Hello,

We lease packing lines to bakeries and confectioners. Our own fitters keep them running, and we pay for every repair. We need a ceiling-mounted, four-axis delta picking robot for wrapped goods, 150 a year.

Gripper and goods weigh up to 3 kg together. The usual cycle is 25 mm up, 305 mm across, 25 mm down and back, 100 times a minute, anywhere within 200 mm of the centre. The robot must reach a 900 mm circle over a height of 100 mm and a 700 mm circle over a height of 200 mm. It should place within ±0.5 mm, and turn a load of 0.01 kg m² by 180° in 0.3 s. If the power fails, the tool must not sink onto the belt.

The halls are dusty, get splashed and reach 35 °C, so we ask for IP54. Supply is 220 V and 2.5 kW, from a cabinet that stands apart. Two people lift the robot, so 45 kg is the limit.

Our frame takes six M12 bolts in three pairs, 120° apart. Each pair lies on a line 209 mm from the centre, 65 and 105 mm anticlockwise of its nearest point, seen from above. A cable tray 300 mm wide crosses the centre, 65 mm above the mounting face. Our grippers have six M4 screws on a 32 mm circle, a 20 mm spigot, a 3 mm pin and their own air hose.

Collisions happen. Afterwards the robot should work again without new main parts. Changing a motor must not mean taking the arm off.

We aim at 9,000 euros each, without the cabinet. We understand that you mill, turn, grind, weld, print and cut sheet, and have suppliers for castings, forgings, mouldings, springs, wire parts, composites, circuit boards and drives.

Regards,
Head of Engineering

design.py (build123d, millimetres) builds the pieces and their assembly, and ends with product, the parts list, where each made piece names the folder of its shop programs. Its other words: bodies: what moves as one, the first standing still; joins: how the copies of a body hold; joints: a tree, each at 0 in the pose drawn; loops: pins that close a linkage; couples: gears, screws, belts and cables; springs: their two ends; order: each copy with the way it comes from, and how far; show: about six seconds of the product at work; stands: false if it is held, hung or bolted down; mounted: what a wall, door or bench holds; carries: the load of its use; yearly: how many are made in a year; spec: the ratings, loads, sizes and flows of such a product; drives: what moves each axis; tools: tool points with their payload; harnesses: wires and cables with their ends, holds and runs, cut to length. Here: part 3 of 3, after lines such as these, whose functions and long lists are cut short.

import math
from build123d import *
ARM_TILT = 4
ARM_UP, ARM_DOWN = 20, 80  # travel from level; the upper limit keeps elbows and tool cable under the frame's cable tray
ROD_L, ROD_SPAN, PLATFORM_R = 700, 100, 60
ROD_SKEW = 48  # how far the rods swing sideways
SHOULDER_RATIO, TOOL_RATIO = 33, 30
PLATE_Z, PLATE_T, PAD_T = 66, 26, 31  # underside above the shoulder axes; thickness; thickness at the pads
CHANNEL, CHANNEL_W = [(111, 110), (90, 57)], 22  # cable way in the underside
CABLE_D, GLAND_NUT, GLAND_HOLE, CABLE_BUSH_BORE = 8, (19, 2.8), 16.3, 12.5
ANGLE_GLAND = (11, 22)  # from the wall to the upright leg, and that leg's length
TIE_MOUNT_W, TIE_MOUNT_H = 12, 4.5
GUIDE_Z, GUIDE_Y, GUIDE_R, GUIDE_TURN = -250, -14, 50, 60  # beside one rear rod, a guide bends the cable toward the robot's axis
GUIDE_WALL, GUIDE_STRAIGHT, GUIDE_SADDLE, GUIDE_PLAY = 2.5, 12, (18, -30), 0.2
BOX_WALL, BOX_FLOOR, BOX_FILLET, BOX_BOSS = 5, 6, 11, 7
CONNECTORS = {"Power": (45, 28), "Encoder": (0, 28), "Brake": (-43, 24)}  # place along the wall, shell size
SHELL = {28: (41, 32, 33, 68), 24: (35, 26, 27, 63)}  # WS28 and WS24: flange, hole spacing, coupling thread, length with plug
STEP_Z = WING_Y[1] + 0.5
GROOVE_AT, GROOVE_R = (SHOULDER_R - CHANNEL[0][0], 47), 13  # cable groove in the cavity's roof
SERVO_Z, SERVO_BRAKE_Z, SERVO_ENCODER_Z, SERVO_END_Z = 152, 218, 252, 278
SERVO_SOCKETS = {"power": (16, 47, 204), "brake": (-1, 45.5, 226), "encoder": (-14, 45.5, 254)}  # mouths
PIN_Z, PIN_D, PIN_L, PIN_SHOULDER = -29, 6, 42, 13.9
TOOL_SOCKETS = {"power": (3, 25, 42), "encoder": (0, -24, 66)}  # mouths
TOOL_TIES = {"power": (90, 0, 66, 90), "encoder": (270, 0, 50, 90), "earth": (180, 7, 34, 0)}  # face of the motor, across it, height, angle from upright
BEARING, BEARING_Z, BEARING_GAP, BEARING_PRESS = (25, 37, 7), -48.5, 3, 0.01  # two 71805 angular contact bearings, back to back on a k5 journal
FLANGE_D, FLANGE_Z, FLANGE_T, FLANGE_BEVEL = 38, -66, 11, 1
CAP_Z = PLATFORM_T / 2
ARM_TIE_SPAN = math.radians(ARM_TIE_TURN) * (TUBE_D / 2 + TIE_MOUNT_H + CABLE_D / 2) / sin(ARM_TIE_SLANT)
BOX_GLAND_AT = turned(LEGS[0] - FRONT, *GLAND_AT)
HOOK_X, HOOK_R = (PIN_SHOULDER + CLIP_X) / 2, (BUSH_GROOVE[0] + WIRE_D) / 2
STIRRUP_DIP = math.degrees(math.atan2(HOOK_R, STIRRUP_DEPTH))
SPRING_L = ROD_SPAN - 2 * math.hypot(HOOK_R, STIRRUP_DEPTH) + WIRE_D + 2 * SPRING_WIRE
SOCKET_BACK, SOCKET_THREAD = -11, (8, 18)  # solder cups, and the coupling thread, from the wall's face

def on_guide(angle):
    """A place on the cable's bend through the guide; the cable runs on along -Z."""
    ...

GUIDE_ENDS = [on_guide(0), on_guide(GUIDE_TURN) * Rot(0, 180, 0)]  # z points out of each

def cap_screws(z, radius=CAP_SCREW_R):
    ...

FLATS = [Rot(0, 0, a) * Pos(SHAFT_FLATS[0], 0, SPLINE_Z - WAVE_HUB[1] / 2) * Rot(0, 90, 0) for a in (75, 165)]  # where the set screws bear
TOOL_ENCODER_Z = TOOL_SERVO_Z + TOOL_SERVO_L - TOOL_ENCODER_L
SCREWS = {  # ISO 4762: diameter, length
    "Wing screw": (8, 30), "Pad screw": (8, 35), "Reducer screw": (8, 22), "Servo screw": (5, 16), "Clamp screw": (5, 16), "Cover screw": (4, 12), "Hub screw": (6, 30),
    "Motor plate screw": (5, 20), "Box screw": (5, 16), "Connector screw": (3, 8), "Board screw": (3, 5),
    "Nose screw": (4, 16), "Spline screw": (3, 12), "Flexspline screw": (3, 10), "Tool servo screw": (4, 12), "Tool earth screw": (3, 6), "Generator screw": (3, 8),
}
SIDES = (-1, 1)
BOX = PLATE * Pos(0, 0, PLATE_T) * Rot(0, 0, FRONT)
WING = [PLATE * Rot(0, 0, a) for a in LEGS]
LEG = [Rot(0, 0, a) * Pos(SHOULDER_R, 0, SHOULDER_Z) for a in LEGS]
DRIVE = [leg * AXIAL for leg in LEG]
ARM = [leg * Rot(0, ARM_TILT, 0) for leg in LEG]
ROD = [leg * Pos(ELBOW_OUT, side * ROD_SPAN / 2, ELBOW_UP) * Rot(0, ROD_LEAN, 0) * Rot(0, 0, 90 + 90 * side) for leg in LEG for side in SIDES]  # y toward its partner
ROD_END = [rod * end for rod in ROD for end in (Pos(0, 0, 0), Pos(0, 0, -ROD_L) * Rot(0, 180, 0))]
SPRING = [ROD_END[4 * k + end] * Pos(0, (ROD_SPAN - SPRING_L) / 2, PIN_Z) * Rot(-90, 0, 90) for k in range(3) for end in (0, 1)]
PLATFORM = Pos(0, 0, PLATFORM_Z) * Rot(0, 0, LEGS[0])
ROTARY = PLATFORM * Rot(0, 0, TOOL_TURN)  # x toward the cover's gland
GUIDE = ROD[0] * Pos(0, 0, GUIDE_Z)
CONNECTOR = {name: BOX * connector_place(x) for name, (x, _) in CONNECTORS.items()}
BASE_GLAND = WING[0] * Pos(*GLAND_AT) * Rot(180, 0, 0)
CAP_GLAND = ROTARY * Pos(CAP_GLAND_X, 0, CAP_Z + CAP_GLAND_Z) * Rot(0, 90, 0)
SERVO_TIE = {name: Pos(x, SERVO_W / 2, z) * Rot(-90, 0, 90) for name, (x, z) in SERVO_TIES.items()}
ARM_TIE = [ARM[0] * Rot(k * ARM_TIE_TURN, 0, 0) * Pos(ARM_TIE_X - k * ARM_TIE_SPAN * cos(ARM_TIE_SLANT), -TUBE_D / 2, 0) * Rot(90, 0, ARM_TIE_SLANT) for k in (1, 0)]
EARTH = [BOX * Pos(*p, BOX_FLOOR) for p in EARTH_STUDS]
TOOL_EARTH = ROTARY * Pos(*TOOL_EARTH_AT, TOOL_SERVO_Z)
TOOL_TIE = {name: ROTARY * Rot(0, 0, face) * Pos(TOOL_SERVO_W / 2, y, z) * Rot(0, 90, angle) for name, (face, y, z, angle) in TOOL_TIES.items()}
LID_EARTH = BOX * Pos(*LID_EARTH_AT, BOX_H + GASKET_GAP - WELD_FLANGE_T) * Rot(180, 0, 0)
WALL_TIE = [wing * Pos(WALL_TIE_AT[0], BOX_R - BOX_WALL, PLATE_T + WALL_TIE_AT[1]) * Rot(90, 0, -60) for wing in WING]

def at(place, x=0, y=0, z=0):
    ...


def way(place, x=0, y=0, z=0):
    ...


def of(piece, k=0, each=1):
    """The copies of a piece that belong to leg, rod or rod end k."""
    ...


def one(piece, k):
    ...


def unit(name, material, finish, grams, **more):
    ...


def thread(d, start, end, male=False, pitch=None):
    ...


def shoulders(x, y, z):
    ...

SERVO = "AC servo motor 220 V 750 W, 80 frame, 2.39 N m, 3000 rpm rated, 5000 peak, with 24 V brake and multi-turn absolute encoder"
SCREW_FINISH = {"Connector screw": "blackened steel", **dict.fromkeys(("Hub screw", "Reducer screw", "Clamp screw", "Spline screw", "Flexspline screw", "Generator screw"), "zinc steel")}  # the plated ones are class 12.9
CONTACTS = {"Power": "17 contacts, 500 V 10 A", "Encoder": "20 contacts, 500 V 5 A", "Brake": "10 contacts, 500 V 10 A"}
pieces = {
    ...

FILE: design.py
    "Tie mount": unit("bonded cable tie mount 12 x 12, heat-stabilised polyamide", "PA6", "black plastic", 0.4),
    "Tie saddle": unit("bonded cable tie saddle 12 x 12 with a pliable foot for round surfaces, polyamide", "PA6", "black plastic", 0.4),
    **{name: {"bought": f"ISO4762 M{d}x{length}", "finish": SCREW_FINISH.get(name, "stainless steel")} for name, (d, length) in SCREWS.items()},
}
for name, (_, shell) in CONNECTORS.items():
    coupling = (SHELL[shell][2], (0, 0, SOCKET_THREAD[0]), (0, 0, SOCKET_THREAD[1]))
    pieces[f"{name} socket"] = unit(f"circular connector WS{shell}, square flange socket, {CONTACTS[name]}", "zinc", "#d9d9d9 paint", 2 * shell, threads=[thread(*coupling, male=True, pitch=1.5)])
    pieces[f"{name} gasket"] = unit(f"flange gasket for WS{shell}, 1 mm", "rubber", "black rubber", 1)
    pieces[f"{name} plug"] = unit(f"circular connector WS{shell}, straight plug with boot, {CONTACTS[name]}", "zinc", "#f0f0f0 paint", 3 * shell, threads=[thread(*coupling, pitch=1.5)])

bodies = {"frame": ["Base plate-1"]}
joins, joints, loops, couples, drives, springs = [], [], [], [], [], []
for k, leg in enumerate(LEG):
    arm, rotor, shoulder = f"arm {k + 1}", f"rotor {k + 1}", f"shoulder {k + 1}"
    bodies[arm] = [*[one(p, k) for p in ("Shoulder hub", "Arm tube", "Elbow", "Reducer output", "Hub dowel", "Vent plug")], *of("Output bearing cone", k, 2), *of("Hub screw", k, 6), *of("Ball stud", k, 2)]
    bodies[rotor] = [one(p, k) for p in ("Servo rotor", "Servo front bearing inner", "Servo rear bearing inner", "Reducer input", "Clamp screw")]
    joins += [[one("Arm tube", k), one("Shoulder hub", k), "glue"], [one("Arm tube", k), one("Elbow", k), "glue"], [one("Hub dowel", k), one("Shoulder hub", k), "press"],
              [one("Reducer input", k), one("Servo rotor", k), "clamp"], *[[dowel, one("Drive housing", k), "press"] for dowel in of("Housing dowel", k, 2)],
              *[[mount, one("Servo stator", k), "glue"] for mount in of("Tie mount", k, 2)]]
    joints += [{"name": shoulder, "type": "hinge", "on": "frame", "moves": arm, "at": at(leg), "axis": way(leg, y=1), "range": [-ARM_UP - ARM_TILT, ARM_DOWN - ARM_TILT]},
               {"name": rotor, "type": "hinge", "on": "frame", "moves": rotor, "at": at(leg, y=SERVO_Z), "axis": way(leg, y=1)}]
    couples += [{"follows": rotor, "drive": shoulder, "ratio": SHOULDER_RATIO, "between": [one("Reducer input", k), one("Reducer output", k)], "unit": True}]
    # Over 25/305/25 with 25 ms at each end, 3 kg at 120 picks a minute takes 68 N m rms and 109 peak on the robot's axis, 840 under the mounting pads;
    # the 0.4 s cycle with 1 kg takes 62 rms there. 200 off centre, 3 kg stays within the rating up to 110 picks at 840, 105 at 905 and 100 at 1000.
    drives += [{"joint": shoulder, "by": [one("Servo stator", k), one("Servo rotor", k)], "rated": 72, "peak": 135, "speed": 900, "brake": True}]
bodies["arm 1"] += of("Tie saddle", 0, 2)
joins += [[saddle, "Arm tube-1", "glue"] for saddle in of("Tie saddle", 0, 2)]
for i, rod in enumerate(ROD):
    name = f"rod {i + 1}"
    bodies[name] = [one("Rod tube", i), *[c for p in ("Rod socket", "Socket liner", "Cross pin") for c in of(p, i, 2)], *of("Bush clip", i, 4)]
    joints += [{"name": f"elbow ball {i + 1}", "type": "ball", "on": f"arm {i // 2 + 1}", "moves": name, "at": at(rod), "axis": way(rod, y=1)}]
    if i:
        loops += [{"between": [name, "platform"], "type": "ball", "at": at(rod, z=-ROD_L), "axis": way(rod, y=1)}]
    for e in (2 * i, 2 * i + 1):
        joins += [[one("Rod tube", i), one("Rod socket", e), "glue"], [one("Socket liner", e), one("Rod socket", e), "press"], [one("Cross pin", e), one("Rod socket", e), "press"]]
        joins += [[one("Stirrup", e), bush, "snap"] for bush in of("Pivot bush", e, 2)]
bodies["rod 1"] += ["Cable guide-1"]
joins += [["Cable guide-1", "Rod tube-1", "glue"]]
for i in range(6):
    link, rod, end = f"spring link {i + 1}", i // 2 * 2, i // 2 * 4 + i % 2
    bodies[link] = [one("Rod spring", i), one("Stirrup", end), one("Stirrup", end + 2), *of("Pivot bush", end, 2), *of("Pivot bush", end + 2, 2)]
    springs += [{"copy": one("Rod spring", i), "from": [link, at(SPRING[i])], "to": [link, at(SPRING[i], z=SPRING_L)]}]
    joints += [{"name": link, "type": "hinge", "on": f"rod {rod + 1}", "moves": link, "at": at(ROD_END[end], z=PIN_Z), "axis": way(ROD_END[end], x=1), "range": [-ROD_SKEW, ROD_SKEW]}]
    loops += [{"between": [link, f"rod {rod + 2}"], "at": at(ROD_END[end + 2], side * HOOK_X, 0, PIN_Z), "axis": way(ROD_END[end], x=1)} for side in SIDES]
TOOL_MOUNTS = dict(zip(TOOL_TIES, of("Tie mount", 3, 3)))
bodies["platform"] = ["Platform-1", "Nose-1", "Nose seal-1", "Spindle seal-1", "Circular spline-1", "Tool servo stator-1", "Tool servo encoder-1", "Tool earth screw-1", "Rotary cover-1",
                      "Rotary cover seal-1", "Angle gland-1", "Gland nut-1", *of("Ball stud", 1, 6), *of("Spindle bearing outer", 0, 2), *of("Nose screw", 0, 3), *of("Spline screw", 0, 6),
                      *of("Tool servo screw", 0, 2), *of("Rotary cover screw", 0, 3), *TOOL_MOUNTS.values()]
bodies["spindle"] = ["Tool spindle-1", "Flexspline-1", "Bearing spacer-1", "Bearing retainer-1", *of("Flexspline screw", 0, 6), *of("Spindle bearing inner", 0, 2)]
bodies["tool rotor"] = ["Tool servo rotor-1", "Wave generator-1", "Generator spacer-1", "Generator cap-1", "Generator screw-1", *of("Generator set screw", 0, 2)]
joins += [[mount, "Tool servo encoder-1" if TOOL_TIES[name][2] > TOOL_ENCODER_Z else "Tool servo stator-1", "glue"] for name, mount in TOOL_MOUNTS.items()]
joins += [["Spindle seal-1", "Nose-1", "press"], *[[ring, "Tool spindle-1", "press"] for ring in of("Spindle bearing inner", 0, 2)], ["Cable bush-1", "Junction box-1", "press"],
          ["Lid earth stud-1", "Box lid-1", "weld"], *[[mount, "Junction box-1", "glue"] for mount in of("Tie mount", 2, 3)]]
joints += [{"name": "platform ball", "type": "ball", "on": "rod 1", "moves": "platform", "at": at(ROD[0], z=-ROD_L), "axis": way(ROD[0], y=1)},
           {"name": "tool", "type": "hinge", "on": "platform", "moves": "spindle", "at": at(PLATFORM, z=BEARING_Z), "axis": [0, 0, 1], "range": [-360, 360]},
           {"name": "tool rotor", "type": "hinge", "on": "platform", "moves": "tool rotor", "at": at(PLATFORM, z=TOOL_ENCODER_Z), "axis": [0, 0, 1]}]
couples += [{"follows": "tool rotor", "drive": "tool", "ratio": -TOOL_RATIO, "between": ["Wave generator-1", "Flexspline-1"], "unit": True}]
drives += [{"joint": "tool", "by": ["Tool servo stator-1", "Tool servo rotor-1"], "rated": 4, "peak": 9, "speed": 1400}]


# ---- Order of assembly
ABOVE, BELOW = [0, 0, 1], [0, 0, -1]
HOOKING = [(5.5, -1, 0), (4, -1, 1), (7, 0, 1), (30, 1, 0)]  # a stirrup's way off its bushes: back out of the grooves, over them, and away


def put(copies, side=None, travel=40):
    return {"put": [copies] if isinstance(copies, str) else copies, **({"from": side, "travel": travel} if side else {})}


def group(name, *steps):
    return {"group": name, "steps": list(steps)}


order = [put("Base plate-1")]

for k, leg in enumerate(LEG):
    back, front = way(leg, y=1), way(leg, y=-1)
    reducer = [*[one(p, k) for p in ("Reducer case", "Reducer output", "Reducer input", "Output seal")], *of("Output bearing cup", k, 2), *of("Output bearing cone", k, 2)]
    servo = [one(p, k) for p, entry in pieces.items() if entry.get("bought") == SERVO]
    order += [
        group(f"housing {k + 1}", put(one("Drive housing", k)), put(of("Housing dowel", k, 2), ABOVE)), put(f"@housing {k + 1}", BELOW),
        put(of("Wing screw", k, 3) + of("Pad screw", k, 2), ABOVE, 50),
        group(f"reducer {k + 1}", put(reducer), put(one("Clamp screw", k), BELOW, 60)), put(f"@reducer {k + 1}", back, 130), put(of("Reducer screw", k, 4), back, 90),
        put(one("Motor plate", k), back), put(of("Motor plate screw", k, 3), back),
        put(servo, back), put(of("Servo screw", k, 4), back, 140), put(one("Access screw", k), BELOW), put(of("Tie mount", k, 2), ABOVE),
        group(f"arm {k + 1}", put(one("Shoulder hub", k)), put(one("Hub dowel", k), back), put(one("Arm tube", k), way(ARM[k], x=1)), put(one("Elbow", k), way(ARM[k], x=1)),
              put(one("Vent plug", k), way(ARM[k], z=-1)), put(one("Ball stud", 2 * k), front), put(one("Ball stud", 2 * k + 1), back)),
        put(f"@arm {k + 1}", front, 15), put(of("Hub screw", k, 6), front, 80)]
order += [put("Junction box-1", ABOVE), put(of("Box screw", 0, 6), ABOVE, 70), put(of("Standoff", 0, 4), ABOVE, 60), put("Junction board-1", ABOVE, 60),
          put(of("Board screw", 0, 4), ABOVE, 60), *[put([f"{n} {part}-1" for n in CONNECTORS], way(BOX, y=1)) for part in ("gasket", "socket")], put(of("Connector screw", 0, 12), way(BOX, y=1)),
          put("Cable gland-1", BELOW), put("Cable bush-1", ABOVE, 60), put(of("Tie saddle", 0, 2), way(ARM[0], y=-1)),
          *[{"put": [one("Tie mount", 6 + k)], "path": [[3 * v for v in way(place, z=1)], [0, 0, 60]]} for k, place in enumerate(WALL_TIE)],
          *[put(of(f"Earth {part}", 0, 3), ABOVE, 70) for part in ("stud", "lock washer", "nut")]]
for i, rod in enumerate(ROD):
    steps = [put(one("Rod tube", i)), put(one("Rod socket", 2 * i), way(rod, z=1)), put(one("Rod socket", 2 * i + 1), way(rod, z=-1))]
    for e in (2 * i, 2 * i + 1):
        end = ROD_END[e]
        steps += [put(one("Socket liner", e), way(end, y=1)), put(one("Cross pin", e), way(end, x=1)), *[put(bush, way(end, x=side)) for bush, side in zip(of("Pivot bush", e, 2), SIDES)],
                  put(of("Bush clip", e, 2), way(end, y=1), 15), {"put": of("Stirrup", e), "path": [[length * v for v in way(end * Rot(-STIRRUP_DIP, 0, 0), 0, y, z)] for length, y, z in HOOKING]}]
    if i == 0:
        steps += [put("Cable guide-1", way(rod, y=-1))]
    order += [group(f"rod {i + 1}", *steps)]
lower_bearing, upper_bearing = ([one("Spindle bearing outer", i), one("Spindle bearing inner", i)] for i in (0, 1))
order += [
    group("nose", put("Nose-1"), put(lower_bearing, BELOW), put("Spindle seal-1", BELOW), put("Tool spindle-1", BELOW), put("Bearing spacer-1", ABOVE, 50), put(upper_bearing, ABOVE, 50),
          put("Bearing retainer-1", ABOVE), put("Flexspline-1", ABOVE), put(of("Flexspline screw", 0, 6), ABOVE), put("Circular spline-1", ABOVE), put(of("Spline screw", 0, 6), ABOVE)),
    # The motor's two screws are tightened last, while it turns slowly in the closed gear, so that the generator centres it within its pilot's play.
    # Before the nose goes on, a dial on the generator's hub must show the spline's seat within 0.015 of centre, and a depth gauge its face within 0.1.
    group("platform", put("Platform-1"), put(["Tool servo stator-1", "Tool servo rotor-1", "Tool servo encoder-1"], ABOVE, 50),
          put(of("Tool servo screw", 0, 2), ABOVE, 80), *[put(part, BELOW) for part in ("Generator spacer-1", "Wave generator-1", "Generator cap-1", "Generator screw-1")],
          *[put(one("Generator set screw", i), way(PLATFORM * flat, z=1), 60) for i, flat in enumerate(FLATS)],
          *[put(TOOL_MOUNTS[name], way(TOOL_TIE[name], z=1), 60) for name in ("power", "encoder")], put("Nose seal-1", BELOW),
          put("@nose", BELOW), put(of("Nose screw", 0, 3), BELOW), *[put(one("Ball stud", 6 + i), way(rod, y=-1)) for i, rod in enumerate(ROD)], put("Rotary cover seal-1", ABOVE, 70)),
    # the platform lies on a stand, and a second fitter holds the rods until their springs are hooked in
    put("@rod 1", way(ROD[0], y=-1), 15), put("@platform", way(ROD[0], y=1), 15), *[put(f"@rod {i + 1}", way(ROD[i], y=-1), 12) for i in range(1, 6)],
    *[put(one("Rod spring", i), way(LEG[i // 2], x=1)) for i in range(6)], put("Tool earth screw-1", ABOVE, 80),
    {"put": [TOOL_MOUNTS["earth"]], "path": [[8 * v for v in way(TOOL_TIE["earth"], z=1)], [0, 0, 60]]},  # over the lug, once that is screwed down
    group("rotary cover", put("Rotary cover-1"), put("Angle gland-1", way(ROTARY, x=1)), {"put": ["Gland nut-1"], "path": [[20 * v for v in way(ROTARY, x=-1)], [0, 0, -70]]}), put("@rotary cover", ABOVE, 75),
    *[{"put": of("Rotary cover screw", i), "path": [[12 * v for v in way(PLATFORM * place, z=1)], [0, 0, 90]]} for i, place in enumerate(cap_screws(CAP_Z))]]
for k, leg in enumerate(LEG):
    order += [put(one("Cover gasket", k), way(leg, y=1), 130), put(one("Motor cover", k), way(leg, y=1), 130), put(of("Cover screw", k, 4), way(leg, y=1), 100)]
order += [put("Lid gasket-1", ABOVE), put(of("Lid washer", 0, 5), ABOVE),
          group("lid", put("Box lid-1"), *[put(part, BELOW) for part in ("Lid earth stud-1", "Earth lock washer-4", "Earth nut-4")]),
          put("@lid", ABOVE), put(of("Lid screw", 0, 5), ABOVE), put([f"{n} plug-1" for n in CONNECTORS], way(BOX, y=1))]

# ---- Wiring
# The cabinet (220 V, 2.5 kW; four servo drives, 24 V supply, safety relay) is left out: the leads end at the box's three sockets.
# Rails: motor phases, 220 V from the drives, 4.2 A (13 A peak) to each shoulder and 1.1 A (3.3 A peak) to the tool, by the Power socket;
#   encoders, 5 V 0.15 A each from their drive, with its RS-485 pair, by the Encoder socket and the board;
#   brakes, 24 V 0.33 A each from the shoulder drives' brake outputs, by the Brake socket and the board; encoder back-up, 3.6 V from the board's cell.
# The stop buttons and door switches open the safety relay: the drives brake the motors to a stand, the brakes drop, and the torque is taken off.
# If the supply fails, the drives short the phases and the brakes drop at once.
# Each drive guards its motor against overload and holds the torque to its joint's peak, behind the cabinet's breaker.
# Each encoder line has a screen with a drain wire on a contact of its own, earthed through the board's standoffs and apart from 0V.
# All braid is tinned copper. Over encoder wires it lies on their drain; over motor phases a solder sleeve joins it to their earth wire at each end.
PHASES = {"U": "red", "V": "white", "W": "black", "PE": "green-yellow"}
ENCODER_LINES = {"5V": "red", "0V": "black", "SD+": "blue", "SD-": "violet"}
BACKUP_LINES, BRAKE_LINES = {"BAT+": "orange", "BAT-": "brown"}, {"+": "yellow", "-": "blue"}
DRAIN, BRAID = {"SCREEN": "grey"}, "grey braid"
POWER_CUPS = [(1, 1), (1, -1), (-1, -1), (-1, 1)]  # the quarter of the Power socket that each axis takes


def power_lines(axis):
    return {line if line == "PE" else f"{line}{axis}": colour for line, colour in PHASES.items()}


def encoder_lines(axis):
    return {f"E{axis}_{line}": colour for line, colour in ENCODER_LINES.items()}


def brake_lines(axis):
    return {f"BK{axis}{line}": colour for line, colour in BRAKE_LINES.items()}


def wires(lines, start, end, size, amps, first=(1, 1)):
    return [[net, f"{start}.{first[0] + i}", f"{end}.{first[1] + i}", f"{size} {colour}", 0 if net in ("PE", "SCREEN") else amps] for i, (net, colour) in enumerate(lines.items())]


def cores(lines, size, amps, first=1):
    return [[net, str(first + i), str(first + i), f"{colour} {size} mm2", 0 if net in ("PE", "SCREEN") else amps] for i, (net, colour) in enumerate(lines.items())]


def cups(name, columns, rows, x=0, y=0, pitch=4):
    """A block of solder cups on the back of a socket."""
    place = CONNECTOR[name] * Pos(x, y, SOCKET_BACK)
    pins = {str(i + 1): at(place * spot) for i, spot in enumerate(GridLocations(pitch, pitch, columns, rows))}
    return {"on": f"{name} socket-1", "by": "solder", "at": at(place), "out": way(place, z=-1), "pins": pins}


def power_cups(axis):
    return cups("Power", 2, 2, *[5.5 * v for v in POWER_CUPS[axis - 1]])


def header(ref, **more):
    return {"board": "Junction board-1", "ref": ref, **more}


def servo_plug(k, part, socket, housing):
    return {"on": one(part, k), "by": housing, "at": at(DRIVE[k], *SERVO_SOCKETS[socket]), "out": way(DRIVE[k], z=-1), "row": way(DRIVE[k], x=1),
            "keyed": "each lead comes out of its own drive housing"}


def tool_plug(part, socket, housing):
    return {"on": part, "by": housing, "at": at(ROTARY, *TOOL_SOCKETS[socket]), "out": way(ROTARY, x=-1), "row": ABOVE, "fitted_in_place": True}


def tied(mount, place, bundle):
    return {"tie": mount, "at": at(place, z=TIE_MOUNT_H + bundle / 2), "along": way(place, x=1)}


def led(place, *points):
    return [at(place, *p) for p in points]


def into_housing(k, aside):
    """Down the well, along the plate's channel, through the window and back along the groove."""
    (window_x, window_z), (bend_x, bend_y) = CHANNEL
    return [*led(WING[k], (bend_x - 2 + aside, bend_y - aside, 13), (bend_x + 12 + aside, bend_y + 28, 9), (window_x + aside, window_z - 2, -7)),
            at(DRIVE[k], GROOVE_AT[0] - aside, GROOVE_AT[1] + 3, STEP_Z + 5)]


POWER_WAYS = [(180, (52, 30, 24), (47, -15, 28), (32, -60, 40)), (60, (53, 46, 38), (64, 48, 44)), (170, (32, 46, 43), (-5, 40, 47), (-45, 17, 32), (-70, 14, 38))]  # free length, and the way through the box
INLINE_AT = (2, 2, 38)  # the tool cable wears, so it is plugged at both ends
SIGNAL_WAYS = [(280, (10, -45, 46), (-4, -72, 20)), (285, (42, 22, 46), (62, 42, 18)), (285, (-46, 16, 46), (-68, 34, 18))]
harnesses = [
    {"name": "Earth", "after": "Earth stud-1",
     "ends": {"socket": cups("Power", 1, 1), "box": {"on": "Earth stud-1", "by": "ring M4", "at": at(EARTH[0]), "out": way(BOX, y=1), "row": ABOVE}},
     "runs": [["socket", 75, "box"]], "wires": [["PE", "socket.1", "box.1", "1.5 mm2 green-yellow"]]},
    {"name": "Lid earth", "after": "Earth stud-2",
     "ends": {"box": {"on": "Earth stud-2", "by": "ring M4", "at": at(EARTH[1]), "out": way(BOX, y=1), "row": ABOVE},
              "lid": {"on": "Lid earth stud-1", "by": "ring M4", "at": at(LID_EARTH), "out": way(BOX, y=1), "row": BELOW}},
     "runs": [["box", 135, *led(BOX, (-44, 20, 18), (-38, 2, 30), (-14, -25, 47)), "lid"]], "wires": [["PE", "box.1", "lid.1", "1 mm2 flex green-yellow"]]},
    {"name": "Tool power inlet", "after": "Earth nut-1",
     "ends": {"socket": power_cups(4), "inline": {"by": "Micro-Fit 2x2", "at": at(BOX, *INLINE_AT), "out": way(BOX, 1, 1), "mates": "Tool axis.inline"}},
     "runs": [{"via": ["socket", 70, at(BOX, 32, 32, 33), "inline"], "cover": BRAID}], "wires": wires(power_lines(4), "socket", "inline", "0.75 mm2 PTFE", 1.1)},
    {"name": "Encoder inlet", "after": "Earth nut-1", "ends": {"socket": cups("Encoder", 4, 5), "board": header("J1")},
     "runs": [{"via": ["socket", 50, at(BOX, 6, 38, 36), "board"], "cover": BRAID}],
     "wires": [wire for k in range(4) for lines, pin in ((encoder_lines(k + 1), 4 * k + 1), (DRAIN, 17 + k)) for wire in wires(lines, "socket", "board", "AWG26 PTFE", 0.15, (pin, pin))]},
    {"name": "Brake inlet", "after": "Earth nut-1", "ends": {"socket": cups("Brake", 3, 2), "board": header("J2")},
     "runs": [["socket", 50, at(BOX, -28, 38, 35), "board"]],
     "wires": wires({net: colour for axis in (1, 2, 3) for net, colour in brake_lines(axis).items()}, "socket", "board", "AWG24", 0.33)}]
for k, drive in enumerate(DRIVE):
    axis, (power_l, *power_way), (signal_l, *signal_way), mounts = k + 1, POWER_WAYS[k], SIGNAL_WAYS[k], of("Tie mount", k, 2)
    harnesses += [
        {"name": f"Shoulder {axis} power", "after": "Earth nut-1", "ends": {"socket": power_cups(axis), "motor": servo_plug(k, "Servo stator", "power", "Mini-Fit 2x2")},
         "holds": {"wall": tied(one("Tie mount", 6 + k), WALL_TIE[k], 4.7), "tie": tied(mounts[0], drive * SERVO_TIE["power"], 4.7)},
         "runs": [{"via": ["socket", power_l, *led(BOX, *power_way), "wall", 180, at(WING[k], 87, 54, PLATE_T + 4), *into_housing(k, 4), "tie"], "cover": BRAID}, ["tie", 29, "motor"]],
         "wires": wires(power_lines(axis), "socket", "motor", "AWG18 PTFE", 4.2)},
        {"name": f"Shoulder {axis} signals", "after": "Earth nut-1",
         "ends": {"board": header(f"J{axis + 2}", keyed="leads and headers are labelled by axis"),
                  "encoder": servo_plug(k, "Servo encoder", "encoder", "Micro-Fit 2x4"), "brake": servo_plug(k, "Servo brake", "brake", "Micro-Fit 2")},
         "holds": {"tie": tied(mounts[1], drive * SERVO_TIE["signals"], 4.5)},
         "runs": [["board", signal_l, *led(BOX, *signal_way), *into_housing(k, -4), "tie", 61, "encoder"], ["tie", 33, "brake"]],
         "cables": [{"kind": "3x2x0.08 screened twisted-pair cable", "d": 3.5, "from": "board", "to": "encoder", "cores": cores(encoder_lines(axis) | BACKUP_LINES | DRAIN, 0.08, 0.15)}],
         "wires": wires(brake_lines(axis), "board", "brake", "AWG24 PTFE", 0.33, first=(8, 1))}]

# The tool's motor is fed by one hybrid cable, tied to the rear arm and into a guide on one of its rods, with a free loop round each joint.
# Its encoder pairs have an inner screen; its outer braid is bolted down at both ends, as the platform's second earth.
# The guide aims the last loop inward, so that it stays between the rod pairs all through the workspace.
# A spare comes with both glands on it, and its plugs pass their holes.
# Under the rotary cover each tail is tied to the motor just before its plug or lug; between gland and ties it is only long enough to lift the cover clear.
TOOL_POWER, TOOL_SIGNALS, TOOL_BRAID = power_lines(4), encoder_lines(4) | BACKUP_LINES | DRAIN, {"PE": PHASES["PE"]}
GLAND_LEG = CAP_GLAND * Pos(0, 0, ANGLE_GLAND[0]) * Rot(0, -90, 0)
harnesses += [{
    "name": "Tool axis", "after": "Tool earth screw-1",
    "ends": {"inline": {"by": "Micro-Fit 2x2", "at": at(BOX, *INLINE_AT), "out": way(BOX, -1, -1), "mates": "Tool power inlet.inline"}, "board": header("J6"),
             "box": {"on": "Earth stud-3", "by": "ring M4", "at": at(EARTH[2]), "out": way(BOX, y=1), "row": ABOVE},
             "top": {"on": "Junction box-1", "by": "strip", "at": at(BOX, *BOX_GLAND_AT, BOX_FLOOR + 8), "along": BELOW},
             "bottom": {"on": "Angle gland-1", "by": "strip", "at": at(GLAND_LEG, z=4), "along": BELOW},
             "platform": {"on": "Tool earth screw-1", "by": "ring M3", "at": at(TOOL_EARTH), "out": way(ROTARY, y=-1), "row": ABOVE},
             "motor": tool_plug("Tool servo stator-1", "power", "Micro-Fit 2x2"), "encoder": tool_plug("Tool servo encoder-1", "encoder", "JST GH 7")},
    "holds": {"base gland": {"by": "Cable gland-1", "at": at(BASE_GLAND, z=17), "along": BELOW},
              **{f"arm {i + 1}": tied(one("Tie saddle", i), place, CABLE_D) for i, place in enumerate(ARM_TIE)},
              **{f"guide {i + 1}": {"tie": "Cable guide-1", "at": at(GUIDE * end, z=GUIDE_STRAIGHT / 2), "along": way(GUIDE * end, z=1)} for i, end in enumerate(GUIDE_ENDS)},
              **{f"{name} tie": tied(TOOL_MOUNTS[name], TOOL_TIE[name], bundle) for name, bundle in (("power", 5.2), ("encoder", 3.4))},
              "earth tie": {**tied(TOOL_MOUNTS["earth"], TOOL_TIE["earth"], 1.8), "after": TOOL_MOUNTS["earth"]},
              "cover gland": {"by": "Angle gland-1", "at": at(GLAND_LEG, z=18), "along": BELOW, "after": "@rotary cover"}},
    "runs": [{"via": ["inline", 65, at(BOX, -32, -18, 36), "top"], "cover": BRAID}, {"via": ["board", 55, at(BOX, -30, -26, 34), "top"], "cover": BRAID},
             ["box", 90, *led(BOX, (-56, 26, 16), (-54, 8, 28), (-47, -18, 28)), "top"],
             ["top", 57, "base gland", 520, *led(LEG[0], (-85, -12, -82), (0, 18, -165), (115, 21, -122)), "arm 1", round(ARM_TIE_SPAN, 1), "arm 2",
              530, *led(ARM[0], (350, -44, 25), (390, -62, -90), (290, -67, -180)), "guide 1", 64.4, at(GUIDE * on_guide(GUIDE_TURN / 2)), "guide 2",
              480, *led(PLATFORM, (120, -62, 345), (18, -45, 205)), "cover gland", 14, "bottom"],
             {"via": ["bottom", 90, *led(ROTARY, (29, 2, 39), (23, 17, 36), (12, 29, 43), (20, 22, 55), (13, 26, 65)), "power tie"], "cover": "sleeve"},
             {"via": ["power tie", 44, at(ROTARY, -18, 24, 54), "motor"], "cover": "sleeve"},
             ["power tie", 68, *led(ROTARY, (-20, 20, 66), (-26, 0, 54)), "earth tie", 36, at(ROTARY, -24, -12, 18), "platform"],
             {"via": ["bottom", 100, *led(ROTARY, (29, -2, 39), (24, -15, 29), (11, -28, 29), (20, -22, 40), (12, -26, 49)), "encoder tie", 34, at(ROTARY, -14, -25, 58), "encoder"], "cover": BRAID}],
    "cables": [{"kind": "4x0.75 + 3x2x0.14 double screened hybrid robot cable", "d": CABLE_D, "from": "top", "to": "bottom",
                "cores": cores(TOOL_POWER, 0.75, 1.1) + cores(TOOL_SIGNALS, 0.14, 0.15, first=5) + cores(TOOL_BRAID, 1, 0, first=12)}],
    "wires": [*wires(TOOL_POWER, "inline", "top", "0.75 mm2 PTFE", 1.1), *wires(TOOL_POWER, "bottom", "motor", "0.75 mm2 PTFE", 1.1),
              *wires(TOOL_SIGNALS, "board", "top", "AWG26 PTFE", 0.15, first=(1, 5)), *wires(TOOL_SIGNALS, "bottom", "encoder", "AWG26 PTFE", 0.15, first=(5, 1)),
              *wires(TOOL_BRAID, "box", "top", "1 mm2 PTFE", 0, first=(1, 12)), *wires(TOOL_BRAID, "bottom", "platform", "1 mm2 PTFE", 0, first=(12, 1))]}]

PICK, PLACE = (-250, -100), (250, 100)
show = [{"move": {**shoulders(*spot, z), "tool": turn}, "seconds": seconds} for spot, z, turn, seconds in (
    (PICK, 0, -90, 0.8), (PICK, -170, -90, 0.6), (PICK, 0, -90, 0.6), ((0, 0), 15, 90, 0.6), (PLACE, 0, 270, 0.6), (PLACE, -170, 270, 0.6), (PLACE, 0, 270, 0.6),
    ((0, 300), 0, 90, 0.6), ((0, -300), -60, 0, 0.9), ((0, 0), 0, 0, 0.6))]

product = {
    "name": "Four-axis delta picking robot, 3 kg", "yearly": 150,
    "pieces": pieces, "bodies": bodies, "joins": joins, "joints": joints, "loops": loops, "couples": couples, "springs": springs, "drives": drives,
    "tools": [{"on": "Tool spindle-1", "at": at(PLATFORM, z=FLANGE_Z), "payload_kg": 3}], "carries": [{"on": ["Tool spindle-1"], "newtons": 100}],  # 3 kg, with its acceleration
    "order": order, "harnesses": harnesses, "show": show, "stands": False, "mounted": ["Base plate-1"],
    "spec": {"grams": 40000, "volts": 220, "watts": 2500, "ip": 54, "mates": [["Base plate-1", "M12"], ["Tool spindle-1", "PCD 32"]]},
}
